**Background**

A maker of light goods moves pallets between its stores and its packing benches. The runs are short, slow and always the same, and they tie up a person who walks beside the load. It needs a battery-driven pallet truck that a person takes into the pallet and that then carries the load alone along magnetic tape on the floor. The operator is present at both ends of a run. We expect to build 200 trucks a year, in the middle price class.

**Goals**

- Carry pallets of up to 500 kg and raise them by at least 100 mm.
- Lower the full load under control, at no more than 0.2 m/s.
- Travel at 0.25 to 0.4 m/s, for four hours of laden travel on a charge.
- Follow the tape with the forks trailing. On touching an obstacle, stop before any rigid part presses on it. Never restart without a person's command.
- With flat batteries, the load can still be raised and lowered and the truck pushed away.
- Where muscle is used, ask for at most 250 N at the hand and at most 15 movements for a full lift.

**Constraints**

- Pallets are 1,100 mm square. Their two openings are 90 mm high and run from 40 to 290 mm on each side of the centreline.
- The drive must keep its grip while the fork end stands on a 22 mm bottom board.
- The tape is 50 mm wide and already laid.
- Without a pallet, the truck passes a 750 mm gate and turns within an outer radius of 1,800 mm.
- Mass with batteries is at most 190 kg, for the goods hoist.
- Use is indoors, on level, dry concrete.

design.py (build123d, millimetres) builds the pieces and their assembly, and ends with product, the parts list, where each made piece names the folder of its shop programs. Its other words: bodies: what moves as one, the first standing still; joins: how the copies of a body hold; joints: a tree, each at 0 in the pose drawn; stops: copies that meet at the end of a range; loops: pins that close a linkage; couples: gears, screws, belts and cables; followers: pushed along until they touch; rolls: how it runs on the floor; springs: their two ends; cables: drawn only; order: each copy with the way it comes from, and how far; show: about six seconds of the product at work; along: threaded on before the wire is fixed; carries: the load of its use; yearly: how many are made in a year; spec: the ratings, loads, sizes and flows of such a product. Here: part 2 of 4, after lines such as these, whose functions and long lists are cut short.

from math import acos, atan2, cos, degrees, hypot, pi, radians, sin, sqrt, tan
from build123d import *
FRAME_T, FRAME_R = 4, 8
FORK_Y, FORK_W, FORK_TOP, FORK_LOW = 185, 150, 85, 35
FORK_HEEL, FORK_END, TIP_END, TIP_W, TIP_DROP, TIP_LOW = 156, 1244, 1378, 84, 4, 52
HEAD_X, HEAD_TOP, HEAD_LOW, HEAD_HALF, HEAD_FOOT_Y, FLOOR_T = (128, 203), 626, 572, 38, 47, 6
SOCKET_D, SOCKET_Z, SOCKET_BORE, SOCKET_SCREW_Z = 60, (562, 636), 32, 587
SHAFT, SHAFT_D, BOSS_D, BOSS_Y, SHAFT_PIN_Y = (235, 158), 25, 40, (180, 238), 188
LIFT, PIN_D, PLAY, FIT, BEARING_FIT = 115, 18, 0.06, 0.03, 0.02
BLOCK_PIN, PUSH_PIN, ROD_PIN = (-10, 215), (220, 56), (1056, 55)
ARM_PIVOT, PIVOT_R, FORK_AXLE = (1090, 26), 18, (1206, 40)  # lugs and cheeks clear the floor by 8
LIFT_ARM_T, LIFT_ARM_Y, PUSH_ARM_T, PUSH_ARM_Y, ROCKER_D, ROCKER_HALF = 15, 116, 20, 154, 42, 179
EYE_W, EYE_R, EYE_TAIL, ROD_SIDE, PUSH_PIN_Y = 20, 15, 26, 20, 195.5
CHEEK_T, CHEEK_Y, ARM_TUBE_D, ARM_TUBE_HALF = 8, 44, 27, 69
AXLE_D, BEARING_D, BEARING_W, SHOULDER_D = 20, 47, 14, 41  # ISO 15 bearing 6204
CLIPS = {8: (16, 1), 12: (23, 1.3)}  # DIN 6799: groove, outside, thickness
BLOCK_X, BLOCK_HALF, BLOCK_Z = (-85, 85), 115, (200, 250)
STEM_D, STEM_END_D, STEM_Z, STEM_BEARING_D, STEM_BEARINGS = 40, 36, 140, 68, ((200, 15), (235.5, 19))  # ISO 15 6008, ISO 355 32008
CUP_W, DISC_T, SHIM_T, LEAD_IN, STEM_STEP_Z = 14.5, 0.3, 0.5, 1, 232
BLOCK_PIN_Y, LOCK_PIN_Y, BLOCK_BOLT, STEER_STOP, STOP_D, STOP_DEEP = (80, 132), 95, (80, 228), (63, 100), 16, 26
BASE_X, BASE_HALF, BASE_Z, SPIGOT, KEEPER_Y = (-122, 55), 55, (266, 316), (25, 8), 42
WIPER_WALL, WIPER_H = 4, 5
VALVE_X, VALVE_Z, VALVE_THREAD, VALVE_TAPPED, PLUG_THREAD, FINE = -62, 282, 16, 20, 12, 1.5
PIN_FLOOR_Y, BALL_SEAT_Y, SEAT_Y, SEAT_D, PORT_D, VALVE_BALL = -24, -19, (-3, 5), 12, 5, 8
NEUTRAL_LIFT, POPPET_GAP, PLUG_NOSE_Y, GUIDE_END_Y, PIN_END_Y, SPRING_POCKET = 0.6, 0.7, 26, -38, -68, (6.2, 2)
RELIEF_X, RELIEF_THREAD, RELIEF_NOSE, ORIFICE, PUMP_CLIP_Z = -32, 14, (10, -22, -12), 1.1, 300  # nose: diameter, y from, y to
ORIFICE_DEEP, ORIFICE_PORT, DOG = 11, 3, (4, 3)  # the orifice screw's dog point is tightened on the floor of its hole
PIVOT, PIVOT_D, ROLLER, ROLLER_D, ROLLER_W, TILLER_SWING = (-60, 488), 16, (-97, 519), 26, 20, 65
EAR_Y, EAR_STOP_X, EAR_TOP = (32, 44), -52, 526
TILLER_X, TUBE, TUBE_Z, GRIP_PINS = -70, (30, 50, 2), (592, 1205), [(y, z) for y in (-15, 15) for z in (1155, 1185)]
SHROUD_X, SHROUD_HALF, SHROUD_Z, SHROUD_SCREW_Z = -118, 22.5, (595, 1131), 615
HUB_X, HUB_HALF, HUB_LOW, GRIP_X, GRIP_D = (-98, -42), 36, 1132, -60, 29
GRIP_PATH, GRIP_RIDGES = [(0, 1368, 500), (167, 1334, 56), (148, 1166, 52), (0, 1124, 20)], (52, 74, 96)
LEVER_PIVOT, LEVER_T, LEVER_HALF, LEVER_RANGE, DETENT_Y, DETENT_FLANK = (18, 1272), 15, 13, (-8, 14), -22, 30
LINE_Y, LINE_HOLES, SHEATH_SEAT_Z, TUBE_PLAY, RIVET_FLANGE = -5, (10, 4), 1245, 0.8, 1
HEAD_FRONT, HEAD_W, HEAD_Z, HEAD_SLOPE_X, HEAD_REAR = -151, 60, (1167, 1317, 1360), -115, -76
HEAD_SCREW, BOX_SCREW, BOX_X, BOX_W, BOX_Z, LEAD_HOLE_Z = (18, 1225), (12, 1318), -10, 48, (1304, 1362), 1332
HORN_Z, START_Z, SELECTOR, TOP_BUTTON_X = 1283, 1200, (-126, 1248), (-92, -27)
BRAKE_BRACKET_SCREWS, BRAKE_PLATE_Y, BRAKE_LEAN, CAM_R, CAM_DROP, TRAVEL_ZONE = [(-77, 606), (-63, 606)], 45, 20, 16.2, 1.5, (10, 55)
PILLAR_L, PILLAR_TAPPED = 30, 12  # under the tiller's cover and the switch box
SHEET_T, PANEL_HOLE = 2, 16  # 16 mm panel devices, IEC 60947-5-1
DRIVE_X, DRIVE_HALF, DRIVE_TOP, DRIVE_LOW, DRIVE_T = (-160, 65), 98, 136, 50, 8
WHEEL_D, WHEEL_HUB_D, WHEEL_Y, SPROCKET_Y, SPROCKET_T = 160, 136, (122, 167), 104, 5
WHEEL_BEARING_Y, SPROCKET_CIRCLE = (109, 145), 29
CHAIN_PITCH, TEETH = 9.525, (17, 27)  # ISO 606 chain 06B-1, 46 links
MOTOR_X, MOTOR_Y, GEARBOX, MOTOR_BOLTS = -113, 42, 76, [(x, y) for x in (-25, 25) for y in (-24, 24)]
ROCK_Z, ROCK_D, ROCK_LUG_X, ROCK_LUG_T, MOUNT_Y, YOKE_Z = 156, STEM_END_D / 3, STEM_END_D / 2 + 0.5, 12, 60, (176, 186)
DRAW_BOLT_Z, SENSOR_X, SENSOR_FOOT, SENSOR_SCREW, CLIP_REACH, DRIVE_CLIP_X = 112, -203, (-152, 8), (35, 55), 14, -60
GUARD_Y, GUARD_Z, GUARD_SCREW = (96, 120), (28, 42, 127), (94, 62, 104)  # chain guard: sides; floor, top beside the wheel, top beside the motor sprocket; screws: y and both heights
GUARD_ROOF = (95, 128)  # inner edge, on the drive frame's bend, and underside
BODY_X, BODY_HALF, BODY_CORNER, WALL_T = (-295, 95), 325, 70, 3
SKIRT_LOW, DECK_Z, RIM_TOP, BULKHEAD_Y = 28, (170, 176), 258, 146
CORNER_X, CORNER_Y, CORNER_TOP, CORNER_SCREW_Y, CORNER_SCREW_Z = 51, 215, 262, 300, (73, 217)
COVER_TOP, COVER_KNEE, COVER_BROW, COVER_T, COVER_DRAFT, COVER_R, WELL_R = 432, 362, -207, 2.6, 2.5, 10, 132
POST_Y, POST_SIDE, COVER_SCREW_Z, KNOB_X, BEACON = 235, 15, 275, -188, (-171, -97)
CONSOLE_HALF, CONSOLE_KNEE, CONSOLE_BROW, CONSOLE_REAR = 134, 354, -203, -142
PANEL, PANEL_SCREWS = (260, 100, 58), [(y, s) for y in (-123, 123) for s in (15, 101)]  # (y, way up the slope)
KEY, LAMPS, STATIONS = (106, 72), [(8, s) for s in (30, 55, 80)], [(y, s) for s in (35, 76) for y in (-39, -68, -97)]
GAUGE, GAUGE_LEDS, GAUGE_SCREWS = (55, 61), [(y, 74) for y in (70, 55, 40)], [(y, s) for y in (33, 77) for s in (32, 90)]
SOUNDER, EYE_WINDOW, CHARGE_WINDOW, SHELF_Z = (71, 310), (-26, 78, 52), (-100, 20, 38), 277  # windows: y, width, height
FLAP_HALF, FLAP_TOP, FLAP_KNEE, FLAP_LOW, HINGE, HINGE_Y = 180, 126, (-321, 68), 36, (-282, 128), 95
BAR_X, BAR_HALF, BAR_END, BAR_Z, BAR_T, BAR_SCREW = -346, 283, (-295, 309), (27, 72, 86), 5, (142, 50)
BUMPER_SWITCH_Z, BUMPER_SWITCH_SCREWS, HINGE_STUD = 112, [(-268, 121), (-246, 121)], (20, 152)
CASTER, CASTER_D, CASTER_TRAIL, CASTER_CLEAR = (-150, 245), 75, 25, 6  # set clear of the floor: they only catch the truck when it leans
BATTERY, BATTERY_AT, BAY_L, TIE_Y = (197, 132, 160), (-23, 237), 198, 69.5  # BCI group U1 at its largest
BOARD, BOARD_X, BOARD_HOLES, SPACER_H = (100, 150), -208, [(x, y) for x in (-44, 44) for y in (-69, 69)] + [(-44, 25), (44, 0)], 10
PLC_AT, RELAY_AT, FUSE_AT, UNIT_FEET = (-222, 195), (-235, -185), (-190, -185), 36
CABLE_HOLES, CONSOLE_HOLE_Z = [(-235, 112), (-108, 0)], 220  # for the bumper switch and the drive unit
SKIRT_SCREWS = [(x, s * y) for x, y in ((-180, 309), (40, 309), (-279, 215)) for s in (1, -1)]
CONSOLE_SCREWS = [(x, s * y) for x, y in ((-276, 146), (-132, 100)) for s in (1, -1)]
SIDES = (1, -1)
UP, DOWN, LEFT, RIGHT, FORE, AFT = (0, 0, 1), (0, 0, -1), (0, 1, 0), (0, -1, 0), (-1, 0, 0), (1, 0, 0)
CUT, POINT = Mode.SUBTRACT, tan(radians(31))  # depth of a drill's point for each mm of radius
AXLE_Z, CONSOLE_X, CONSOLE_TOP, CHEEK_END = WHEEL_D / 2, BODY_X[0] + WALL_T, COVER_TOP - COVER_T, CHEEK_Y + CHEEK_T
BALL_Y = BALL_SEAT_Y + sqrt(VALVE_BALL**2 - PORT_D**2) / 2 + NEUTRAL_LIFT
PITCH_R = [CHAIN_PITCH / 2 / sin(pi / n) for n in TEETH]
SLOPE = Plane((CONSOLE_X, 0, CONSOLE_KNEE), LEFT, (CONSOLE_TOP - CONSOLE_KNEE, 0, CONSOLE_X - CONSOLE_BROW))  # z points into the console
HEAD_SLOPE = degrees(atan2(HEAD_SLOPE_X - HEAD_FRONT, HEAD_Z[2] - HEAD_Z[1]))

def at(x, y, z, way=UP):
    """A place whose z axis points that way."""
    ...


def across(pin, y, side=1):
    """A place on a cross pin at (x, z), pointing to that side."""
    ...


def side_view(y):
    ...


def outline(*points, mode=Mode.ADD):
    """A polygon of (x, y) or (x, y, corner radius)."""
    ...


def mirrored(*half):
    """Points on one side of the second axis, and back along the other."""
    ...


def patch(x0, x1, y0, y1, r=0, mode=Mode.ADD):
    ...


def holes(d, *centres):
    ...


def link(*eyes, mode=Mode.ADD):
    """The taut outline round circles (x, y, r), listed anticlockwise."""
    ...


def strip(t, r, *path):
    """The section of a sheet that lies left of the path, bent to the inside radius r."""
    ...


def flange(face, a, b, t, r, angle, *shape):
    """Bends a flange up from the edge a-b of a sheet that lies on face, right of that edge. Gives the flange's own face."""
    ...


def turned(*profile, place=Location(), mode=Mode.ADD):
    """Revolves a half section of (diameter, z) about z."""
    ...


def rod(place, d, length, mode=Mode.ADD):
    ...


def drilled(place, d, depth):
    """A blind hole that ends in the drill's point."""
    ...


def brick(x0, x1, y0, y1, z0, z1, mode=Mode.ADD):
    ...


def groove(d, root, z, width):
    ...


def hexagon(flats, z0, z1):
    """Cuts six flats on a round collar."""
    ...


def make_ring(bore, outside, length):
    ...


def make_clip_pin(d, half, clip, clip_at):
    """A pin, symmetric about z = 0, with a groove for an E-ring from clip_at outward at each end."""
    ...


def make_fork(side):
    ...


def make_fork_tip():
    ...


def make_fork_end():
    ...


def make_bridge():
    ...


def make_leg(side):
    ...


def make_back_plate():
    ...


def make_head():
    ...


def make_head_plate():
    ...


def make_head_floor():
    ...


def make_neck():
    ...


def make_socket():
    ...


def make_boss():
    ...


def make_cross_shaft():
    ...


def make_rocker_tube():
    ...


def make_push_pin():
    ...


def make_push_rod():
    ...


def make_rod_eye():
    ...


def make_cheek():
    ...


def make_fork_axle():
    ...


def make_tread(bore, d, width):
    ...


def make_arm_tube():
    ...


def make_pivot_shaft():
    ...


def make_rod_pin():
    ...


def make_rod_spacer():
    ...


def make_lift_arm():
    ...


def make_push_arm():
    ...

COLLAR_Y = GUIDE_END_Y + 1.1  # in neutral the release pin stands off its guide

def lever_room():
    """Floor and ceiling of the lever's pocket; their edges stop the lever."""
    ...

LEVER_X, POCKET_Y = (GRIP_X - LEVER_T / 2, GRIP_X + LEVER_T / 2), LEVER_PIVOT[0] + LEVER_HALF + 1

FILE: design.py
def make_grip(as_cast=False):
    (front, rear), (floor, ceiling), loop = HUB_X, lever_room(), Plane.YZ.offset(GRIP_X)
    with BuildPart() as part:
        with BuildSketch(loop, mode=Mode.PRIVATE) as centre:
            outline(*mirrored(*GRIP_PATH))
        path = centre.sketch.wire()
        sweep(Face(Wire.make_circle(GRIP_D / 2, Plane(path @ 0, z_dir=path % 0))), path)
        (_, top, _), (y1, z1, _) = GRIP_PATH[:2]
        with Locations(*[(GRIP_X, s * y, top - (top - z1) * max(y, 64) / y1 - 6) for y in GRIP_RIDGES for s in SIDES]):
            Sphere(12)  # ridges between the fingers
        with BuildPart() as web:
            with BuildSketch(loop):
                outline(*mirrored((0, 1126), (116, 1160), (116, 1172), (52, 1182, 62), (30, 1256)))
            extrude(amount=12, both=True)
            fillet(web.edges().filter_by(Plane.YZ).filter_by(lambda e: 1174 < e.center().Z < 1250), 10)
        with BuildPart() as hub:
            with BuildSketch(side_view(0)):
                outline((front, HUB_LOW), (front + 14, HUB_LOW), (front + 14, HUB_LOW - 26), (rear, HUB_LOW - 26), (rear, BOX_Z[1] + 2), (HEAD_REAR + 2, BOX_Z[1] + 2), (HEAD_REAR + 2, 1324, 8), (front, 1301, 3))
            extrude(amount=HUB_HALF, both=True)
            sides = hub.edges().filter_by(Plane.XZ)
            fillet(sides.filter_by(lambda e: e.center().Z > HUB_LOW + 1 and e.center().Z < BOX_Z[1]), 5.5)
        with BuildSketch(Plane((TILLER_X, 0, TUBE_Z[1]))):
            RectangleRounded(TUBE[0] + TUBE_PLAY, TUBE[1] + TUBE_PLAY, 3)
        extrude(amount=-120, mode=CUT)
        brick(front, LEVER_X[1] + 0.4, -HUB_HALF - 1, POCKET_Y, floor, ceiling, CUT)
        for d, z in zip(LINE_HOLES, (SHEATH_SEAT_Z, floor)):
            rod(at(GRIP_X, LINE_Y, TUBE_Z[1]), d, z - TUBE_Z[1], CUT)
        if as_cast:
            return part.part
        rod(at(rear, *LEVER_PIVOT, FORE), 6 - FIT, 12, CUT)
        for y, z in GRIP_PINS:
            rod(at(front, y, z, AFT), 8, rear - front, CUT)
        for s in SIDES:
            rod(at(front, s * HEAD_SCREW[0], HEAD_SCREW[1], AFT), 4.5, rear - front, CUT)
            rod(at(rear, s * HEAD_SCREW[0], HEAD_SCREW[1], FORE), 9, 11, CUT)
            drilled(at(rear, s * BOX_SCREW[0], BOX_SCREW[1], FORE), 4, 12)
        rod(at(front, 0, LEAD_HOLE_Z, AFT), 8, rear - front, CUT)  # way for the rear button's lead
    return part.part


DETENT_X = LEVER_X[0] - 1.5  # centre of the 6 mm ball in the lever's dimple


def make_grip_lid():
    (floor, ceiling), face = lever_room(), LEVER_X[0] - 0.4
    with BuildPart() as part:
        brick(HUB_X[0], face, -HUB_HALF, POCKET_Y - 0.3, floor + 0.3, ceiling - 0.3)
        rod(at(face, *LEVER_PIVOT, FORE), 6.2, 18, CUT)
        rod(at(face, DETENT_Y, LEVER_PIVOT[1], FORE), 6.5, face - DETENT_X + 3 + 16, CUT)
    return part.part


def make_lever():
    (y, z), h = LEVER_PIVOT, LEVER_HALF
    with BuildPart() as part:
        with BuildSketch(Plane.YZ.offset(GRIP_X)):
            outline((y + h, z - h, h - 0.5), (y + h, z + h, h - 0.5), (-55, z + h, 60), (-98, z + 21, 50), (-140, z + 2, 4), (-136, z - 8, 4), (-96, z + 5, 40), (-52, z - h, 30))
        extrude(amount=LEVER_T / 2, both=True)
        fillet(part.edges().filter_by(Plane.YZ), 3)
        rod(at(LEVER_X[0], y, z, AFT), 6.3, LEVER_T, CUT)
        rod(at(GRIP_X, LINE_Y, z - h), 3, 2 * h, CUT)
        flank = radians(DETENT_FLANK)
        depth = DETENT_X + 3 / cos(flank) - LEVER_X[0]
        turned((0, 0), (2 * depth / tan(flank), 0), (0, depth), place=at(LEVER_X[0], DETENT_Y, z, AFT), mode=CUT)
        arm, a = y - DETENT_Y, radians(LEVER_RANGE[1])  # on the lowering side the dimple runs out as a ramp, which helps the pin spring to return the lever to neutral
        rod(Plane((DETENT_X - 1, DETENT_Y, z), z_dir=(-1.4, arm * (1 - cos(a)), -arm * sin(a))).location, 8, 14, CUT)
    return part.part


def make_shroud():
    rear, half = TILLER_X - TUBE[0] / 2, SHROUD_HALF
    with BuildPart() as part:
        with BuildSketch(Plane.XY.offset(SHROUD_Z[0])):
            strip(SHEET_T, SHEET_T, (rear, half), (SHROUD_X, half), (SHROUD_X, -half), (rear, -half))
        extrude(amount=SHROUD_Z[1] - SHROUD_Z[0])
        rod(at(SHROUD_X, 0, SHROUD_SCREW_Z, AFT), 5.5, SHEET_T, CUT)
    return part.part


def make_switch_head():
    t, half, (chin, brow, top) = SHEET_T, HEAD_W / 2, HEAD_Z
    bend, face, low, high = 2 * t, Plane((HEAD_FRONT, 0, 0), LEFT, AFT), chin + 3, brow - 3
    cheek = [(HEAD_FRONT + bend, low), (SHROUD_X - 6, HUB_LOW + 4), (HUB_X[0], HUB_LOW + 2), (HUB_X[0], 1302), (HEAD_REAR, 1324), (HEAD_REAR, top), (HEAD_SLOPE_X, top, 3), (HEAD_FRONT + bend, high)]
    with BuildPart() as part:
        with BuildSketch(side_view(0)):
            strip(t, t, (HEAD_REAR, top), (HEAD_SLOPE_X, top), (HEAD_FRONT, brow), (HEAD_FRONT, chin), (SHROUD_X - 1.35, SHROUD_Z[1] - 1))
        extrude(amount=half - bend, both=True)
        flange(face, (bend - half, low), (bend - half, high), t, t, 90, *[(z - low, x - HEAD_FRONT - bend, *r) for x, z, *r in cheek])
        split(bisect_by=Plane.XZ)
        mirror(about=Plane.XZ)
        for place in HEAD_DEVICES:
            rod(place * Pos(0, 0, -t), PANEL_HOLE + 0.2, t, CUT)
    return part.part


HEAD_DEVICES = [Pos((HEAD_FRONT + HEAD_SLOPE_X) / 2, 0, sum(HEAD_Z[1:]) / 2) * Rot(0, HEAD_SLOPE - 90, 0), at(HEAD_FRONT, 0, HORN_Z, FORE), at(HEAD_FRONT, 0, START_Z, FORE),
                across(SELECTOR, -HEAD_W / 2, -1), at(TOP_BUTTON_X[0], 0, HEAD_Z[2])]  # stop, horn, start, selector, travel


def make_head_bar():
    with BuildPart() as part:
        with BuildSketch(Plane.YZ.offset(HUB_X[0])):
            patch(SHEET_T - HEAD_W / 2, HEAD_W / 2 - SHEET_T, HEAD_SCREW[1] - 10, HEAD_SCREW[1] + 10)
            holes(4, *[(s * HEAD_SCREW[0], HEAD_SCREW[1]) for s in SIDES])
        extrude(amount=-4)
    return part.part


def make_switch_box():
    t, (low, top), half = SHEET_T, BOX_Z, BOX_W / 2
    bend, deep, face = 2 * t, BOX_X - HUB_X[1] - 2 * t, Plane((BOX_X, 0, 0), RIGHT, FORE)
    with BuildPart() as part:
        with BuildSketch(side_view(0)):
            strip(t, t, (HUB_X[1], low), (BOX_X, low), (BOX_X, top), (HUB_X[1], top))
        extrude(amount=half - bend, both=True)
        run = top - low - 2 * bend - 2
        flange(face, (bend - half, low + bend + 1), (bend - half, top - bend - 1), t, t, 90, (0, 0), (run, 0), (run + 5, 4), (run + 5, deep), (-5, deep), (-5, 4))
        split(bisect_by=Plane.XZ, keep=Keep.BOTTOM)
        mirror(about=Plane.XZ)
        rod(at(TOP_BUTTON_X[1], 0, top, DOWN), PANEL_HOLE + 0.2, t, CUT)
        for s in SIDES:
            rod(at(BOX_X, s * BOX_SCREW[0], BOX_SCREW[1], FORE), 4.5, t, CUT)
    return part.part


BRAKE = Pos(PIVOT[0], BRAKE_PLATE_Y - 5, PIVOT[1]) * Rot(0, -BRAKE_LEAN, 0)  # z runs from the tiller's pivot out through the switch's plunger
BRAKE_HOLES = [(11, 26), (-11, 36)]
BRAKE_SCREWS = [tuple((BRAKE * Pos(x, 0, z)).position)[::2] for x, z in BRAKE_HOLES]


def make_brake_bracket():
    t, near, far, front, rear = SHEET_T, TUBE[1] / 2 + RIVET_FLANGE, BRAKE_PLATE_Y, -104, EAR_STOP_X - 1
    with BuildPart() as part:
        with BuildSketch(Plane.XY.offset(509)):
            strip(t, t, (rear, far + t), (front, far + t), (front, near), (rear, near))
        extrude(amount=105)
        brick(front, rear, near, near + 2 * t + 1, 509, 596, CUT)
        brick(front, front + 15, near, far + t, 509, 541, CUT)
        brick(front + 18, rear, far, far + t, 596, 614, CUT)
        with BuildSketch(side_view(near)):  # the slots set the switch's travel
            with Locations(*BRAKE_BRACKET_SCREWS):
                SlotCenterToCenter(4, 4.5, rotation=90)
        extrude(amount=-t, mode=CUT)
        for x, z in BRAKE_SCREWS:
            rod(at(x, far, z, LEFT), 3.4, t, CUT)
    return part.part


# ---------------------------------------------------------------- drive unit

def make_drive_frame():
    half = DRIVE_HALF
    with BuildPart() as part:
        with BuildSketch(Plane.YZ.offset(DRIVE_X[0])):
            strip(DRIVE_T, 10, (half, DRIVE_LOW), (half, DRIVE_TOP), (-half, DRIVE_TOP), (-half, DRIVE_LOW))
        extrude(amount=DRIVE_X[1] - DRIVE_X[0])
        with BuildSketch(side_view(0)):
            patch(MOTOR_X - 25, MOTOR_X + 25, 0, AXLE_Z + 21, 8)
            with Locations((0, AXLE_Z)):
                Circle(12.6)
        extrude(amount=half, both=True, mode=CUT)
        with BuildSketch(Plane.XY.offset(DRIVE_TOP)):
            with Locations(*[(MOTOR_X + x, s * MOTOR_Y + y) for s in SIDES for x, y in MOTOR_BOLTS]):
                SlotCenterToCenter(8, 7)
            with Locations(*[(0, s * MOUNT_Y) for s in SIDES]):
                Circle(4)
            with Locations((DRIVE_CLIP_X, -CLIP_REACH), *[(SENSOR_FOOT[0], s * SENSOR_FOOT[1]) for s in SIDES]):
                Circle(2.5)
        extrude(amount=-DRIVE_T, mode=CUT)
        for s in SIDES:  # M4, for the chain guards
            for z in GUARD_SCREW[1:]:
                drilled(at(DRIVE_X[0], s * GUARD_SCREW[0], z, AFT), 4, 10)
                drilled(at(DRIVE_X[1], s * GUARD_SCREW[0], z, FORE), 4, 10)
    return part.part


def make_nose_plate():
    with BuildPart() as part:  # takes the bolts that draw the chains tight
        with BuildSketch(Plane.YZ.offset(DRIVE_X[0])):
            patch(-70, 70, DRAW_BOLT_Z - 12, DRIVE_TOP - 3, 3)
            holes(6.6, *[(s * MOTOR_Y, DRAW_BOLT_Z) for s in SIDES])
        extrude(amount=-6)
    return part.part


def make_rock_lug():
    with BuildPart() as part:
        with BuildSketch(Plane.YZ):
            outline(*mirrored((34, DRIVE_TOP), (34, ROCK_Z + 17, 3)))
            holes(ROCK_D, (0, ROCK_Z))
        extrude(amount=ROCK_LUG_T / 2, both=True)
    return part.part


def make_rocking_pin():
    return make_clip_pin(ROCK_D - PLAY, ROCK_LUG_X + ROCK_LUG_T + 5, 8, ROCK_LUG_X + ROCK_LUG_T + 0.3)


def make_yoke():
    with BuildPart() as part:
        with BuildSketch(Plane.XY.offset(YOKE_Z[0])):
            SlotCenterToCenter(2 * MOUNT_Y, 34, rotation=90)
            RectangleRounded(54, 80, 3)
            holes(STEM_END_D + 0.2, (0, 0))
            holes(9, *[(0, s * MOUNT_Y) for s in SIDES])
        extrude(amount=YOKE_Z[1] - YOKE_Z[0])
    return part.part

AXLE_END = WHEEL_BEARING_Y[1] + BEARING_W


def make_stub_axle():
    root, seat, end = DRIVE_HALF - DRIVE_T, WHEEL_BEARING_Y[0], AXLE_END - 0.5
    with BuildPart() as part:  # z here is y of the truck
        turned((0, root), (25, root), (25, DRIVE_HALF), (28, DRIVE_HALF), (28, seat), (AXLE_D, seat), (AXLE_D, end - 1), (AXLE_D - 1, end), (0, end))
        drilled(at(0, 0, end, DOWN), 8, 18)
    return part.part


SPROCKET_SCREWS = [(SPROCKET_CIRCLE * cos(k * pi / 2 + pi / 4), SPROCKET_CIRCLE * sin(k * pi / 2 + pi / 4)) for k in range(4)]


def make_wheel_hub():
    boss, seat, (inner, outer) = SPROCKET_Y + SPROCKET_T, BEARING_D - BEARING_FIT, WHEEL_Y
    with BuildPart() as part:  # z here is y of the truck
        turned((seat + 1, boss), (70, boss), (70, inner), (WHEEL_HUB_D, inner), (WHEEL_HUB_D, outer), (WHEEL_HUB_D - 14, outer), (WHEEL_HUB_D - 22, outer - 4),
               (SHOULDER_D, outer - 4), (SHOULDER_D, AXLE_END), (seat, AXLE_END), (seat, boss + 0.5))
        for x, y in SPROCKET_SCREWS:
            drilled(at(x, y, boss), 5, 10)
    return part.part


def make_drive_tread():
    return make_tread(WHEEL_HUB_D, WHEEL_D, WHEEL_Y[1] - WHEEL_Y[0])

def make_wheel_spacer():
    return make_ring(AXLE_D + 0.5, 26, WHEEL_BEARING_Y[1] - WHEEL_BEARING_Y[0] - BEARING_W)


def teeth(k):
    """ISO 606 teeth for rollers of 6.35."""
    Circle(PITCH_R[k] + 2.6)
    with PolarLocations(0, TEETH[k]):
        link((PITCH_R[k], 0, 3.25), (PITCH_R[k] + 8, 0, 6), mode=CUT)


def make_wheel_sprocket():
    with BuildPart() as part:
        with BuildSketch(Plane.XY.offset(SPROCKET_Y)):
            teeth(1)
            holes(SHOULDER_D, (0, 0))
            holes(5.5, *SPROCKET_SCREWS)
        extrude(amount=SPROCKET_T)
    return part.part


def make_chain_guard(side):
    (front, rear), (inner, outer), (low, step, top), t = DRIVE_X, GUARD_Y, GUARD_Z, SHEET_T
    tongue = DRIVE_LOW + 10
    with BuildPart() as part:  # open at the top, so that it comes off downward
        with BuildSketch(Plane.YZ.offset(front)):
            strip(t, t, (inner, tongue), (inner, low), (outer, low), (outer, top))
        extrude(amount=rear - front)
        for x0, x1 in ((front - 1, MOTOR_X - 24), (MOTOR_X + 24, rear + 1)):  # the tongue left between them stands in the frame's cutout
            brick(x0, x1, inner - 1, inner + t + 1, DRIVE_LOW, tongue + 1, CUT)
        brick(-45, rear + 1, outer - t - 1, outer + 1, step, top + 1, CUT)  # room for the wheel's boss
    return part.part if side > 0 else part.part.mirror(Plane.XZ)


def make_guard_end():
    with BuildPart() as part:
        with BuildSketch(Plane.YZ):
            patch(DRIVE_HALF - DRIVE_T, GUARD_Y[1], GUARD_Z[0], GUARD_Z[2], 4)
            holes(4.5, *[(GUARD_SCREW[0], z) for z in GUARD_SCREW[1:]])
        extrude(amount=SHEET_T / 2, both=True)
    return part.part


def make_guard_roof():
    length, width = DRIVE_X[1] - DRIVE_X[0], GUARD_Y[1] - GUARD_ROOF[0]
    with BuildPart() as part:
        brick(-length / 2, length / 2, -width / 2, width / 2, 0, SHEET_T)
    return part.part


def make_sensor_bracket():
    top = DRIVE_TOP + WALL_T
    with BuildPart() as part:
        with BuildSketch(side_view(0)):
            strip(WALL_T, WALL_T, (SENSOR_FOOT[0] + 7, top), (SENSOR_X, top), (SENSOR_X, 40))
        extrude(amount=60, both=True)
        for s in SIDES:
            brick(SENSOR_X, SENSOR_FOOT[0] + 7, *sorted((s * 32, s * 60)), DRAW_BOLT_Z - 8, top, CUT)  # lets a key reach the draw bolt
            rod(at(SENSOR_FOOT[0], s * SENSOR_FOOT[1], DRIVE_TOP), 5.5, WALL_T, CUT)
            rod(at(SENSOR_X, s * SENSOR_SCREW[0], SENSOR_SCREW[1], AFT), 4.5, WALL_T, CUT)
    return part.part


# ---------------------------------------------------------------- chassis

def body_plan(inset=0):
    """The body's outline, anticlockwise from the rear left corner."""
    (front, rear), corner = BODY_X, BODY_CORNER - inset * (2 - sqrt(2))
    left = [(rear - inset, BODY_HALF - inset), (front + inset + corner, BODY_HALF - inset), (front + inset, BODY_HALF - inset - corner)]
    return left + [(x, -y) for x, y in left[::-1]]


BOARD_SCREWS = [(BOARD_X + x, y) for x, y in BOARD_HOLES]
UNIT_SCREWS = [(x, y + s * UNIT_FEET) for x, y in (PLC_AT, RELAY_AT, FUSE_AT) for s in SIDES]
TIES = [(BATTERY_AT[0], side * BATTERY_AT[1] + s * TIE_Y) for side in SIDES for s in SIDES]


def make_deck():
    with BuildPart() as part:
        with BuildSketch(Plane.XY.offset(DECK_Z[0])):
            outline(*[(x, y, 4) for x, y in body_plan(WALL_T)])
            patch(BLOCK_X[0], BODY_X[1] + 20, -BULKHEAD_Y, BULKHEAD_Y, 8, CUT)
            holes(16.5, *[(CASTER[0], s * CASTER[1]) for s in SIDES])
            holes(20, *CABLE_HOLES)
            holes(6.6, *SKIRT_SCREWS)
            holes(6, *TIES)
            holes(4, *CONSOLE_SCREWS, *UNIT_SCREWS)
            holes(3, *BOARD_SCREWS)
        extrude(amount=DECK_Z[1] - DECK_Z[0])
    return part.part


def make_bulkhead():
    x, y, t = BLOCK_X[0] - 6, BULKHEAD_Y + 6, 6
    with BuildPart() as part:
        with BuildSketch(Plane.XY.offset(DECK_Z[1])):
            strip(t, 8, (BLOCK_X[1], y), (x, y), (x, -y), (BLOCK_X[1], -y))
        extrude(amount=BLOCK_Z[1] - DECK_Z[1])
        for s in SIDES:
            rod(at(x, s * BLOCK_BOLT[0], BLOCK_BOLT[1], AFT), 13.5, t, CUT)
            rod(across(BLOCK_PIN, s * y, -s), PIN_D + 6, t, CUT)  # lets the block pin out
    return part.part


def wall(low, top, screw_z):
    """The body's outline in sheet, with a return for a welded nut at each rear corner."""
    rear, back = BODY_X[1], CORNER_SCREW_Y - 14
    with BuildSketch(Plane.XY.offset(low)) as sketch:
        strip(WALL_T, WALL_T, (rear, back), *body_plan(), (rear, -back))
    extrude(sketch.sketch, top - low)
    for s in SIDES:
        rod(at(rear, s * CORNER_SCREW_Y, screw_z, FORE), 5.5, WALL_T, CUT)


def make_rim():
    with BuildPart() as part:
        wall(DECK_Z[0], RIM_TOP, CORNER_SCREW_Z[1])
    return part.part


HINGE_STUDS = [(side * HINGE_Y + s * HINGE_STUD[0], HINGE_STUD[1]) for side in SIDES for s in SIDES]


def make_skirt():
    with BuildPart() as part:
        wall(SKIRT_LOW, DECK_Z[0] - 0.5, CORNER_SCREW_Z[0])
        brick(BODY_X[0], CONSOLE_X, -FLAP_HALF, FLAP_HALF, SKIRT_LOW, FLAP_TOP, CUT)
        for y, z in HINGE_STUDS:
            rod(at(BODY_X[0], y, z, AFT), 4, WALL_T, CUT)
    return part.part


def make_skirt_lug():
    with BuildPart() as part:  # welded inside the skirt, screwed to the deck
        with BuildSketch():
            outline((-13, -15), (12, -15, 4), (12, 15, 4), (-13, 15))
            holes(6, (0, 0))
        extrude(amount=-6)
    return part.part


def make_corner_cover():
    x, y, half = BODY_X[1] + SHEET_T, BODY_HALF + SHEET_T, (CORNER_TOP - SKIRT_LOW) / 2
    with BuildPart() as part:
        with BuildSketch():
            strip(SHEET_T, 3, (x, CORNER_Y), (x, y), (CORNER_X, y))
        extrude(amount=half, both=True)
        for z in CORNER_SCREW_Z:
            rod(at(x, CORNER_SCREW_Y, z - SKIRT_LOW - half, FORE), 5.5, SHEET_T, CUT)
    return part.part


def cover_form(inset, low=RIM_TOP + 0.5):
    """The outside of the cover, or with an inset the tool that it is formed on."""
    lean = tan(radians(COVER_DRAFT))
    knee = BODY_X[0] + 1 + (COVER_KNEE - RIM_TOP) * lean
    slope = Plane((COVER_BROW, 0, COVER_TOP), LEFT, (COVER_KNEE - COVER_TOP, 0, COVER_BROW - knee))
    with BuildPart() as part:
        for z in (low, COVER_TOP - inset):
            with BuildSketch(Plane.XY.offset(z)):
                outline(*body_plan(0.5 + inset + (z - RIM_TOP) * lean))
        loft(ruled=True)
        split(bisect_by=slope.offset(-inset), keep=Keep.BOTTOM)
        fillet(part.edges().filter_by(lambda e: e.center().Z > low + 1), COVER_R - inset)
    return part.part


CONSOLE_CUT = (CONSOLE_BROW + 5, CONSOLE_HALF + 2, 32)  # rear edge, half width, radius round the beacon
COVER_REAR = BODY_X[1] - 0.5 - (COVER_SCREW_Z - RIM_TOP) * tan(radians(COVER_DRAFT))
POST_X, POST_TOP = COVER_REAR - COVER_T - 0.4, COVER_SCREW_Z + 10


def cover_cutouts():
    """The well round the pump and the opening for console and beacon, seen from above."""
    (rear, half, r), (x, y) = CONSOLE_CUT, BEACON
    with BuildSketch() as sketch:
        with Locations((WELL_R / 2, 0)):
            SlotCenterToCenter(WELL_R, 2 * WELL_R)
        patch(BODY_X[0] - 30, rear, -half, half, 11)
        with Locations((x - r, y)):
            SlotCenterToCenter(2 * r, 2 * r)
    return sketch.sketch


def make_cover():
    with BuildPart() as part:
        add(cover_form(0))
        add(cover_form(COVER_T, RIM_TOP - 5), mode=CUT)
        extrude(cover_cutouts(), COVER_TOP + 1, UP, mode=CUT)
        rod(at(KNOB_X, 0, COVER_TOP, DOWN), 6, 5, CUT)
        for s in SIDES:
            rod(at(BODY_X[1], s * POST_Y, COVER_SCREW_Z, FORE), 6, 6, CUT)
    return part.part


def make_cover_post():
    with BuildPart() as part:  # also the battery's rear stop: its thread is blind, so that no screw can reach the case
        brick(POST_X - POST_SIDE, POST_X, -POST_SIDE / 2, POST_SIDE / 2, DECK_Z[1], POST_TOP)
        drilled(at(POST_X, 0, COVER_SCREW_Z, FORE), 5, 10)
    return part.part


def make_console():
    t, deck = SHEET_T, DECK_Z[1]
    with BuildPart() as part:
        with BuildSketch(side_view(0)):
            strip(t, t, (CONSOLE_REAR, CONSOLE_TOP), (CONSOLE_BROW, CONSOLE_TOP), (CONSOLE_X, CONSOLE_KNEE), (CONSOLE_X, deck), (CONSOLE_X + 26, deck))
        extrude(amount=CONSOLE_HALF, both=True)
        with BuildSketch(SLOPE):
            patch(-115, 118, 18, 97, 3)
            with Locations(*PANEL_SCREWS):
                Circle(2.25)
        extrude(amount=t, mode=CUT)
        with BuildSketch(Plane.YZ.offset(CONSOLE_X)):
            for y, w, h in (EYE_WINDOW, CHARGE_WINDOW):
                patch(y - w / 2, y + w / 2, SHELF_Z, SHELF_Z + h, 2)
            with Locations(*[(SOUNDER[0] + s * 30, SOUNDER[1]) for s in SIDES]):
                Circle(2.25)
            with Locations(SOUNDER):
                Circle(6)
        extrude(amount=t, mode=CUT)
        rod(at(*BEACON, CONSOLE_TOP, DOWN), PANEL_HOLE + 0.2, t, CUT)
        rod(at(KNOB_X, 0, CONSOLE_TOP, DOWN), 5.5, t, CUT)
        with BuildSketch(Plane.XY.offset(deck)):  # the foot runs out on both sides, to be screwed down from above
            (x, y), (_, other) = CONSOLE_SCREWS[:2]
            patch(x - 10, x + 10, other - 9, y + 9, 4)
            holes(4.5, *CONSOLE_SCREWS[:2])
        extrude(amount=t)
    return part.part


def make_console_back():
    t, x, deck = SHEET_T, CONSOLE_REAR - SHEET_T - 2, DECK_Z[1]
    with BuildPart() as part:
        with BuildSketch(side_view(0)):
            strip(t, t, (x, CONSOLE_TOP - t), (x, deck), (x + 22, deck))
        extrude(amount=CONSOLE_HALF, both=True)
        rod(at(x, 0, CONSOLE_HOLE_Z, AFT), 40, t, CUT)
        for x, y in CONSOLE_SCREWS[2:]:
            rod(at(x, y, deck), 4.5, t, CUT)
    return part.part


SHELF_SCREWS = [(-268, EYE_WINDOW[0] + 20), (-268, EYE_WINDOW[0] - 20), (-276, CHARGE_WINDOW[0]), (-256, CHARGE_WINDOW[0])]


def make_shelf():
    with BuildPart() as part:  # carries the obstacle sensor and the charging socket
        with BuildSketch(Plane.XY.offset(SHELF_Z)):
            outline((CONSOLE_X + SHEET_T, -120), (-244, -120, 5), (-244, 20, 5), (CONSOLE_X + SHEET_T, 20))
            holes(4.5, *SHELF_SCREWS)
        extrude(amount=-SHEET_T)
    return part.part


def on_panel(y, s, height=0):
    """A place on the face of the panel, pointing out of it."""
    return SLOPE.location * Pos(y, s, -SHEET_T - height) * Rot(0, 180, 0)


def make_panel():
    with BuildPart() as part:
        with BuildSketch(SLOPE):
            with Locations((0, PANEL[2])):
                RectangleRounded(*PANEL[:2], 4)
            holes(PANEL_HOLE + 0.2, KEY, *LAMPS, *STATIONS)
            holes(5.5, *GAUGE_LEDS)
            holes(4.5, *PANEL_SCREWS)
            holes(3.4, *GAUGE_SCREWS)
        extrude(amount=-SHEET_T)
    return part.part


def make_board(size, mounting_holes):
    with BuildPart() as part:
        with BuildSketch():
            Rectangle(*size)
            holes(3.2, *mounting_holes)
        extrude(amount=1.6)
    return part.part


GAUGE_HOLES = [(GAUGE[0] - y, s - GAUGE[1]) for y, s in GAUGE_SCREWS]
FLAP_WAY = (Vector(FLAP_KNEE) - Vector(CONSOLE_X, FLAP_TOP)).normalized()  # down the flap, from where it rests on the skirt


def on_flap(down, behind=0):
    return tuple(Vector(CONSOLE_X, FLAP_TOP) + FLAP_WAY * down + FLAP_WAY.rotate(Axis.Z, 90) * behind)[:2]


def make_flap():
    half = FLAP_HALF - 2
    with BuildPart() as part:
        with BuildSketch(side_view(0)):
            strip(SHEET_T, SHEET_T, on_flap(-4), FLAP_KNEE, (FLAP_KNEE[0], FLAP_LOW))
        extrude(amount=half, both=True)
        for s in SIDES:
            with BuildSketch(side_view(s * half)):
                outline(on_flap(48, -5), on_flap(48, 5), (FLAP_KNEE[0] + 20, FLAP_LOW), (FLAP_KNEE[0] - 5, FLAP_LOW), (FLAP_KNEE[0] - 5, FLAP_KNEE[1]))
            extrude(amount=16, both=True, mode=CUT)
    return part.part


def make_bumper_bar():
    (low, dip, top), (end_x, end_y) = BAR_Z, BAR_END
    wing = hypot(end_x - BAR_X, end_y - BAR_HALF)
    with BuildPart() as part:
        with BuildSketch(Plane.XY.offset(low)):
            strip(BAR_T, 7, (end_x, end_y), (BAR_X, BAR_HALF), (BAR_X, -BAR_HALF), (end_x, -end_y))
        extrude(amount=top - low)
        fillet([e for e in part.edges().filter_by(lambda e: abs(e.length - BAR_T) < 1e-6) if e.center().X > BAR_X + wing / 2], 14)
        with BuildSketch(Plane.YZ.offset(BAR_X)):
            outline(*mirrored((120, dip, 400), (BAR_HALF - 20, top), (BAR_HALF - 20, top + 5)))
        extrude(amount=BAR_T, mode=CUT)
        for s in SIDES:
            turned((0, 0), (13.4, 0), (6.6, 3.4), (6.6, BAR_T), (0, BAR_T), place=at(BAR_X, s * BAR_SCREW[0], BAR_SCREW[1], AFT), mode=CUT)
    return part.part


def make_switch_hanger():
    with BuildPart() as part:
        with BuildSketch(side_view(10)):
            outline((-274, DECK_Z[0]), (-274, BUMPER_SWITCH_Z, 3), (-238, BUMPER_SWITCH_Z, 3), (-238, DECK_Z[0]))
            holes(4, *BUMPER_SWITCH_SCREWS)
        extrude(amount=-4)
    return part.part


def make_battery_stop():
    with BuildPart() as part:
        with BuildSketch(Plane.YZ):
            outline(*mirrored((45, 0), (45, 25, 4)))
        extrude(amount=-6)
    return part.part


def make_battery_bar():
    with BuildPart() as part:
        with BuildSketch():
            RectangleRounded(25, 2 * TIE_Y + 16, 4)
            holes(6.6, *[(0, s * TIE_Y) for s in SIDES])
        extrude(amount=4)
    return part.part


# ---------------------------------------------------------------- bought parts

HEADS = {"ISO4762": {4: (7, 4), 6: (10, 6), 8: (13, 8), 12: (18, 12)}, "ISO7380": {4: (7.6, 2.2), 5: (9.5, 2.75)}, "ISO7045": {3: (5.6, 2.4), 4: (8, 3.1), 5: (9.5, 3.7)}}
NUTS = {4: (7, 3.2), 5: (8, 4.7), 6: (10, 5.2), 16: (24, 8)}
LOCK_NUTS = {3: (5.5, 4), 4: (7, 5), 6: (10, 7), 8: (13, 9.2)}


def make_screw(standard, d, length):
    head, high = HEADS[standard][d]
    with BuildPart() as part:
        turned((0, -length), (d, -length), (d, 0), (head, 0), (head, high, high * (0.1 if standard == "ISO4762" else 0.6)), (0, high))
        with BuildSketch(Plane.XY.offset(high)):
            RegularPolygon(0.38 * d, 6)
        extrude(amount=-high / 2, mode=CUT)
    return part.part


def make_countersunk_screw():
    with BuildPart() as part:
        turned((0, -16), (6, -16), (6, -3.7), (13.4, 0), (0, 0))
        with BuildSketch():
            RegularPolygon(2.3, 6)
        extrude(amount=-2.5, mode=CUT)
    return part.part


def make_nut(d, flats=None, high=None):
    flats, high = (flats, high) if flats else NUTS[d]
    with BuildPart() as part:
        with BuildSketch():
            RegularPolygon(flats / 2, 6, major_radius=False)
            holes(d, (0, 0))
        extrude(amount=high)
    return part.part


def make_round(*steps):
    """A plain round part from steps of (diameter, z from, z to)."""
    with BuildPart() as part:
        for d, z0, z1 in steps:
            rod(at(0, 0, z0), d, z1 - z0)
    return part.part


def make_pillar(d, flats, length):
    """A hexagon pillar, with a stud below z = 0 and a blind thread in its top."""
    with BuildPart() as part:
        add(make_nut(d, flats, length))
        rod(at(0, 0, -2 * d), d, 2 * d + length - PILLAR_TAPPED)
    return part.part


def make_clip(root, outside, thickness):
    with BuildPart() as part:
        with BuildSketch():
            Circle(outside / 2)
            holes(root, (0, 0))
            patch(0, outside, -0.42 * root, 0.42 * root, mode=CUT)
        extrude(amount=thickness)
    return part.part


def make_races(bore, outside, width, outer_width=None):
    """Inner and outer ring of a bearing."""
    middle = bore + 0.38 * (outside - bore)
    return make_ring(bore, middle, width), make_ring(middle + 0.6, outside, outer_width or width)


def make_ball_races(bore, outside, width):
    """The same with the row of balls that locates one ring in the other."""
    (inner, outer), row = make_races(bore, outside, width), bore / 2 + 0.19 * (outside - bore)
    return inner + Pos(0, 0, width / 2) * Torus(row, 3.9), outer - Pos(0, 0, width / 2) * Torus(row, 4)


def make_sealing_disc():
    d, t, lip = STEM_BEARING_D - 1, DISC_T, CUP_W - STEM_BEARINGS[1][1] + 0.02
    with BuildPart() as part:  # clamped on the cone; its lip runs on the cup and keeps the grease in
        turned((STEM_D + 0.1, 0), (d - 2 * t, 0), (d - 2 * t, lip), (d, lip), (d, t), (STEM_D + 0.1, t))
    return part.part


def make_wiper(d):
    outside = d + 2 * WIPER_WALL
    with BuildPart() as part:
        turned((d + 2, -WIPER_H), (outside, -WIPER_H), (outside, 0), (d - 0.4, 0), (d - 0.4, -0.8))
    return part.part


def make_o_ring(bore, cord):
    return Torus((bore + cord) / 2, cord / 2)


def make_device(*head, depth=22, contacts=(0,)):
    """A panel device: its head as a half section, a threaded neck and two terminals for each contact."""
    with BuildPart() as part:
        turned((0, -depth), (14, -depth), (14, -10), (PANEL_HOLE, -10), (PANEL_HOLE, 0), *head)
        for x, y in [(s * 4, y) for s in SIDES for y in contacts]:
            brick(x - 0.4, x + 0.4, y - 1.5, y + 1.5, -depth - 4, -depth)
    return part.part


def make_station_button():
    with BuildPart() as part:
        add(make_device((PANEL_HOLE, 1), (0, 1)))
        brick(-13, 13, -12, 12, 0, 5)
        brick(-11, 11, -10, 10, 5, 8)
    return part.part


def make_turn_switch(d, wing):
    with BuildPart() as part:
        add(make_device((d, 0), (d, 6), (d - 4, 9), (d - 8, 9), (d - 8, 13), (0, 13)))
        with BuildSketch(Plane.XY.offset(13)):
            RectangleRounded(*wing[:2], 1, rotation=-30)
        extrude(amount=wing[2])
    return part.part


def make_stop_button():
    with BuildPart() as part:
        add(make_device((24, 0), (24, 7), (36, 9), (36, 15), (28, 19), (20, 19), (20, 18), (0, 18)))
        for k in range(12):
            rod(Rot(0, 0, 30 * k) * at(19, 0, 8), 4, 10, CUT)
    return part.part

def make_box_unit(size):
    """A boxed unit on two screw feet, with a row of terminals on top."""
    x, y, z = size
    with BuildPart() as part:
        brick(-x / 2, x / 2, -y / 2, y / 2, 0, z)
        brick(-7, 7, -UNIT_FEET - 6, UNIT_FEET + 6, 0, 3)
        brick(-6, 6, 2 - y / 2, y / 2 - 2, z, z + 6)
        for s in SIDES:
            rod(at(0, s * UNIT_FEET, 0), 4.5, 3, CUT)
    return part.part


def make_tapped_box(box, *threads):
    """A sensor, switch or socket, with threads or holes of (place, diameter, depth)."""
    with BuildPart() as part:
        brick(*box)
        for thread in threads:
            rod(*thread, CUT)
    return part.part


def make_grommet(hole, t):
    with BuildPart() as part:
        turned((hole - 6, -2), (hole + 3, -2), *groove(hole + 3, hole, 0, t), (hole + 3, t + 2), (hole - 6, t + 2))
    return part.part


def make_cable_clip():
    with BuildPart() as part:
        brick(-6, CLIP_REACH, -6, 6, 0, 1.6)
        rod(at(CLIP_REACH, -6, 7, LEFT), 13.6, 12)
        rod(at(CLIP_REACH, -6, 7, LEFT), 10, 12, CUT)
        rod(at(0, 0, 0), 5.3, 1.6, CUT)
    return part.part


def make_rivet_nut(d):
    with BuildPart() as part:  # drawn without the bulge that setting raises behind the wall
        turned((d + 0.4, RIVET_FLANGE), (d + 5, RIVET_FLANGE), (d + 5, 0), (d + 2, 0), (d + 2, -d - 6), (d, -d - 6), (d, -4), (d + 0.4, -4))
    return part.part


def make_orifice_screw():
    d, long = DOG
    with BuildPart() as part:
        turned((ORIFICE, 0), (d, 0), (d, long), (6, long), (6, 10), (ORIFICE, 10))
        with BuildSketch(Plane.XY.offset(10)):
            RegularPolygon(1.5, 6, major_radius=False)
        extrude(amount=-3.5, mode=CUT)
    return part.part


def make_relief_valve():
    seat, (d, _, tip) = 0.5 - BASE_HALF, RELIEF_NOSE
    with BuildPart() as part:  # z here is y of the truck; drawn without its own seals and ports
        turned((0, seat - 18), (19.5, seat - 18), (19.5, seat), (RELIEF_THREAD, seat), (RELIEF_THREAD, seat + 12), (8, seat + 12), (8, tip - 8), (d - PLAY, tip - 8), (d - PLAY, tip), (0, tip))
        hexagon(17, seat - 18, seat - 3)
    return part.part

def make_sounder():
    with BuildPart() as part:
        with BuildSketch():
            RectangleRounded(84, 78, 6)
        extrude(amount=15)
        chamfer(part.faces().sort_by(Axis.Z)[-1].edges(), 3)
        for k in range(-5, 6):
            brick(6.5 * k - 1.6, 6.5 * k + 1.6, -32, 26, 12.5, 15, CUT)
        for s in SIDES:
            rod(at(s * 30, 0, 0), 4, 8, CUT)
    return part.part


def make_obstacle_sensor():
    y, w, h = EYE_WINDOW
    with BuildPart() as part:
        add(make_tapped_box((-284, -250, y - w / 2 + 3, y + w / 2 - 3, SHELF_Z, SHELF_Z + h - 6), *[(at(*p, SHELF_Z), 4, 8) for p in SHELF_SCREWS[:2]]))
        with BuildSketch(Plane.YZ.offset(-284)):
            for z in (16, 32):
                patch(y - 28, y + 28, SHELF_Z + z - 5, SHELF_Z + z + 5, 3)
        extrude(amount=-3)
    return part.part


BATTERY_POSTS = [(s * 72, -40) for s in SIDES]


def make_battery():
    with BuildPart() as part:
        with BuildSketch():
            RectangleRounded(*BATTERY[:2], 5)
        extrude(amount=BATTERY[2])
        for x, y in BATTERY_POSTS:
            rod(at(x, y, BATTERY[2]), 16, 8)
    return part.part


def make_gearmotor(side):
    half, top = GEARBOX / 2, DRIVE_TOP - DRIVE_T - AXLE_Z
    with BuildPart() as part:  # about the output axis
        brick(-half, half, -half, half, -half, top)
        rod(at(half, 0, 2, AFT), 72, 185)
        brick(half + 185, half + 188, -6, 6, 2, top)  # the brake's hand release, reached from behind the block; drawn fixed
        rod(at(half + 184, 0, top - 6, AFT), 16, 10)
        for x, y in MOTOR_BOLTS:
            rod(at(x, y, top, DOWN), 6, 12, CUT)
        rod(at(-half, 0, DRAW_BOLT_Z - AXLE_Z, AFT), 6, 16, CUT)
        rod(at(0, side * half, 0, (0, -side, 0)), 15.1, 20, CUT)
    return part.part


def make_motor_shaft():
    end = SPROCKET_Y + SPROCKET_T - 0.5
    with BuildPart() as part:  # with its DIN 6885 key
        rod(at(0, 0, MOTOR_Y + GEARBOX / 2 - 19.8), 15, end - MOTOR_Y - GEARBOX / 2 + 19.8)
        rod(at(0, 0, MOTOR_Y + GEARBOX / 2 + 0.3), 20, 8.7)
        brick(0, 9.5, -2.5, 2.5, 91, end - 2)
        rod(at(0, 0, end, DOWN), 6, 14, CUT)
    return part.part


def make_motor_sprocket():
    with BuildPart() as part:
        with BuildSketch(Plane.XY.offset(SPROCKET_Y)):
            teeth(0)
        extrude(amount=SPROCKET_T)
        rod(at(0, 0, 89), 35, SPROCKET_Y - 89)
        rod(at(0, 0, 89), 15, 30, CUT)
        brick(0, 9.8, -2.5, 2.5, 89, 119, CUT)
    return part.part


def make_chain():
    with BuildPart() as part:  # drawn as a channel on the tips of the teeth
        for width, above, mode in ((10, 4.4, Mode.ADD), (SPROCKET_T + 0.7, 2.65, CUT), (10, -4, CUT)):
            with BuildSketch(side_view(0)):
                link((MOTOR_X, AXLE_Z, PITCH_R[0] + above), (0, AXLE_Z, PITCH_R[1] + above))
            extrude(amount=width / 2, both=True, mode=mode)
    return part.part


def make_caster_fork():
    with BuildPart() as part:
        rod(at(0, 0, 88), 52, 11.8)
        for s in SIDES:
            with BuildSketch(side_view(s * 17)):
                link((CASTER_TRAIL, CASTER_D / 2, 11), (16, 90, 2), (-16, 90, 2))
            extrude(amount=1.5, both=True)
        rod(at(CASTER_TRAIL, -20, CASTER_D / 2, LEFT), 10, 40)
        rod(at(0, 0, 90), 12.1, 10, CUT)
    return part.part


def make_hinge_leaf(fixed):
    with BuildPart() as part:
        with BuildSketch(side_view(0)):
            if fixed:
                strip(1.5, 1.5, (CONSOLE_X, 162), (CONSOLE_X, 141), (HINGE[0] - 2, HINGE[1] + 2))
            else:
                outline(on_flap(-3, SHEET_T), on_flap(30, SHEET_T), on_flap(30, SHEET_T + 1.5), on_flap(1, SHEET_T + 1.5), HINGE)
        extrude(amount=32, both=True)
        rod(across(HINGE, -32), 9.4, 64, CUT)
        for y0, y1 in ((-32, -16.2), (16.2, 32)) if fixed else ((-16, 16),):
            rod(across(HINGE, y0), 9.6, y1 - y0)
        for y0, y1 in ((-16.2, 16.2),) if fixed else ((-32, -16), (16, 32)):
            rod(across(HINGE, y0), 10.4, y1 - y0, CUT)
        rod(across(HINGE, -32), 4 if fixed else 4.1, 64, Mode.ADD if fixed else CUT)
        for s in SIDES * fixed:
            rod(at(CONSOLE_X, s * HINGE_STUD[0], HINGE_STUD[1], AFT), 4.5, 1.5, CUT)
    return part.part


def make_bumper_post():
    length = FLAP_KNEE[0] - BAR_X - BAR_T
    with BuildPart() as part:
        add(make_ring(6, 18, length))
    return part.part


def make_switch_plunger(d, length):
    with BuildPart() as part:
        turned((0, 0), (d, 0, d / 2 - 0.1), (d, length), (0, length))
    return part.part


SWITCH_TIP_X = CONSOLE_X - (FLAP_TOP - BUMPER_SWITCH_Z) / 2 + 4.1
POPPET_SPRING, BALL_SPRING, PIN_SPRING = (SEAT_Y[1] + 5, PLUG_NOSE_Y), (BALL_Y + 3.05, SEAT_Y[0] + SPRING_POCKET[1]), (COLLAR_Y + 2, PIN_FLOOR_Y)

if __name__ == "__main__":
    forks = [s * FORK_Y for s in SIDES]
    pairs = [(y, s) for y in forks for s in SIDES]
    valve = lambda y=0: at(VALVE_X, y, VALVE_Z, LEFT)
    wheel = lambda s, y=0, x=0: at(x, s * y, AXLE_Z, (0, s, 0))
    rod_way = Vector(ROD_PIN[0] - PUSH_PIN[0], 0, ROD_PIN[1] - PUSH_PIN[1])
    along_rod = lambda pin, y: Pos(pin[0], y, pin[1]) * Rot(0, -degrees(atan2(rod_way.Z, rod_way.X)), 0)
    inner, outer = make_races(AXLE_D, BEARING_D, BEARING_W)
    lower_inner, lower_outer = make_ball_races(STEM_D, STEM_BEARING_D, STEM_BEARINGS[0][1])
    upper_inner, upper_outer = make_races(STEM_D, STEM_BEARING_D, STEM_BEARINGS[1][1], CUP_W)
    clip8, clip12 = (make_clip(root, *CLIPS[root]) for root in CLIPS)
    bush, short_bush = make_ring(PIN_D, PIN_D + 2, 20), make_ring(PIN_D, PIN_D + 2, LIFT_ARM_T)
    pan4, button5, small_button = make_screw("ISO7045", 4, 8), make_screw("ISO7380", 5, 8), make_device((18, 0), (18, 5), (13, 5), (13, 11, 2), (0, 11), depth=14)
    panel_devices = [on_panel(*p) for p in (KEY, *LAMPS, *STATIONS)]
    nut_places = [*HEAD_DEVICES, at(TOP_BUTTON_X[1], 0, BOX_Z[1]), *panel_devices, at(*BEACON, CONSOLE_TOP)]
    batteries = [Pos(BATTERY_AT[0], s * BATTERY_AT[1], DECK_Z[1]) * Rot(0, 0, 90 - 90 * s) for s in SIDES]
    casters = [Pos(CASTER[0], s * CASTER[1], CASTER_CLEAR) for s in SIDES]
    motor_bolts = [at(MOTOR_X + x, s * MOTOR_Y + y, DRIVE_TOP) for s in SIDES for x, y in MOTOR_BOLTS]
    battery_top = DECK_Z[1] + BATTERY[2]
    assembly = Compound(children=[
        Pos(0, FORK_Y, 0) * make_fork(1),  # Left fork
        Pos(0, -FORK_Y, 0) * make_fork(-1),  # Right fork
        *[Pos(FORK_END, y, 0) * make_fork_tip() for y in forks],  # Fork tip
        *[Pos(FORK_HEEL, y, 0) * make_fork_end() for y in forks],  # Fork end
        Pos() * make_bridge(),  # Bridge
        Pos() * make_leg(1),  # Left leg
        Pos() * make_leg(-1),  # Right leg
        Pos() * make_back_plate(),  # Back plate
        Pos() * make_head(),  # Head
        *[Pos(x, 0, 0) * make_head_plate() for x in (HEAD_X[0], HEAD_X[1] - FRAME_T)],  # Head plate
        Pos() * make_head_floor(),  # Head floor
        Pos() * make_neck(),  # Neck
        Pos() * make_socket(),  # Socket
        at(0, -SOCKET_D / 2, SOCKET_SCREW_Z, RIGHT) * make_ring(8.4, 16, 1.6),  # Socket washer
        at(0, -SOCKET_D / 2 - 1.6, SOCKET_SCREW_Z, RIGHT) * make_screw("ISO4762", 8, 20),  # Socket screw
        *[across(SHAFT, s * BOSS_Y[0], s) * make_boss() for s in SIDES],  # Shaft boss
        across(SHAFT, 1 - BOSS_Y[1]) * make_cross_shaft(),  # Cross shaft
        *[at(SHAFT[0], s * SHAFT_PIN_Y, SHAFT[1] - 20) * make_ring(3.6, 6, 40) for s in SIDES],  # Shaft roll pin
        across(SHAFT, 0) * make_rocker_tube(),  # Rocker tube
        *[across(SHAFT, s * ROCKER_HALF, -s) * make_ring(SHAFT_D, SHAFT_D + 3, 25) for s in SIDES],  # Rocker bush
        *[Pos(0, s * (LIFT_ARM_Y + LIFT_ARM_T / 2), 0) * make_lift_arm() for s in SIDES],  # Lift arm
        *[Pos(0, s * (PUSH_ARM_Y + PUSH_ARM_T / 2), 0) * make_push_arm() for s in SIDES],  # Push arm
        *[across(BLOCK_PIN, s * LIFT_ARM_Y, s) * short_bush for s in SIDES],  # Lift arm bush
        *[across(PUSH_PIN, s * PUSH_PIN_Y, -s) * make_push_pin() for s in SIDES],  # Push pin
        *[across(PUSH_PIN, s * (PUSH_ARM_Y - 0.32), -s) * clip12 for s in SIDES],  # Push pin ring
        *[along_rod(PUSH_PIN, y) * make_push_rod() for y in forks],  # Push rod
        *[along_rod(pin, y) * Rot(0, turn, 0) * make_rod_eye() for y in forks for pin, turn in ((PUSH_PIN, 0), (ROD_PIN, 180))],  # Rod eye
        *[across(pin, y - EYE_W / 2) * bush for y in forks for pin in (PUSH_PIN, ROD_PIN)],  # Eye bush
        *[Pos(0, y + s * (CHEEK_Y + CHEEK_T / 2), 0) * make_cheek() for y, s in pairs],  # Cheek
        *[across(ARM_PIVOT, y - ARM_TUBE_HALF) * make_arm_tube() for y in forks],  # Arm tube
        *[across(ARM_PIVOT, y + s * ARM_TUBE_HALF, -s) * bush for y, s in pairs],  # Arm bush
        *[across(ARM_PIVOT, y) * make_pivot_shaft() for y in forks],  # Pivot shaft
        *[across(ARM_PIVOT, y + s * (ARM_TUBE_HALF + 0.32), s) * Rot(0, 0, -90 * s) * clip12 for y, s in pairs],  # Pivot ring
        *[across(ROD_PIN, y) * make_rod_pin() for y in forks],  # Rod pin
        *[across(ROD_PIN, y + s * (CHEEK_END + 0.32), s) * Rot(0, 0, -90 * s) * clip12 for y, s in pairs],  # Rod pin ring
        *[across(ROD_PIN, y + s * (EYE_W / 2 + 0.5), s) * make_rod_spacer() for y, s in pairs],  # Rod spacer
        *[across(FORK_AXLE, y - CHEEK_END - 1) * make_fork_axle() for y in forks],  # Fork axle
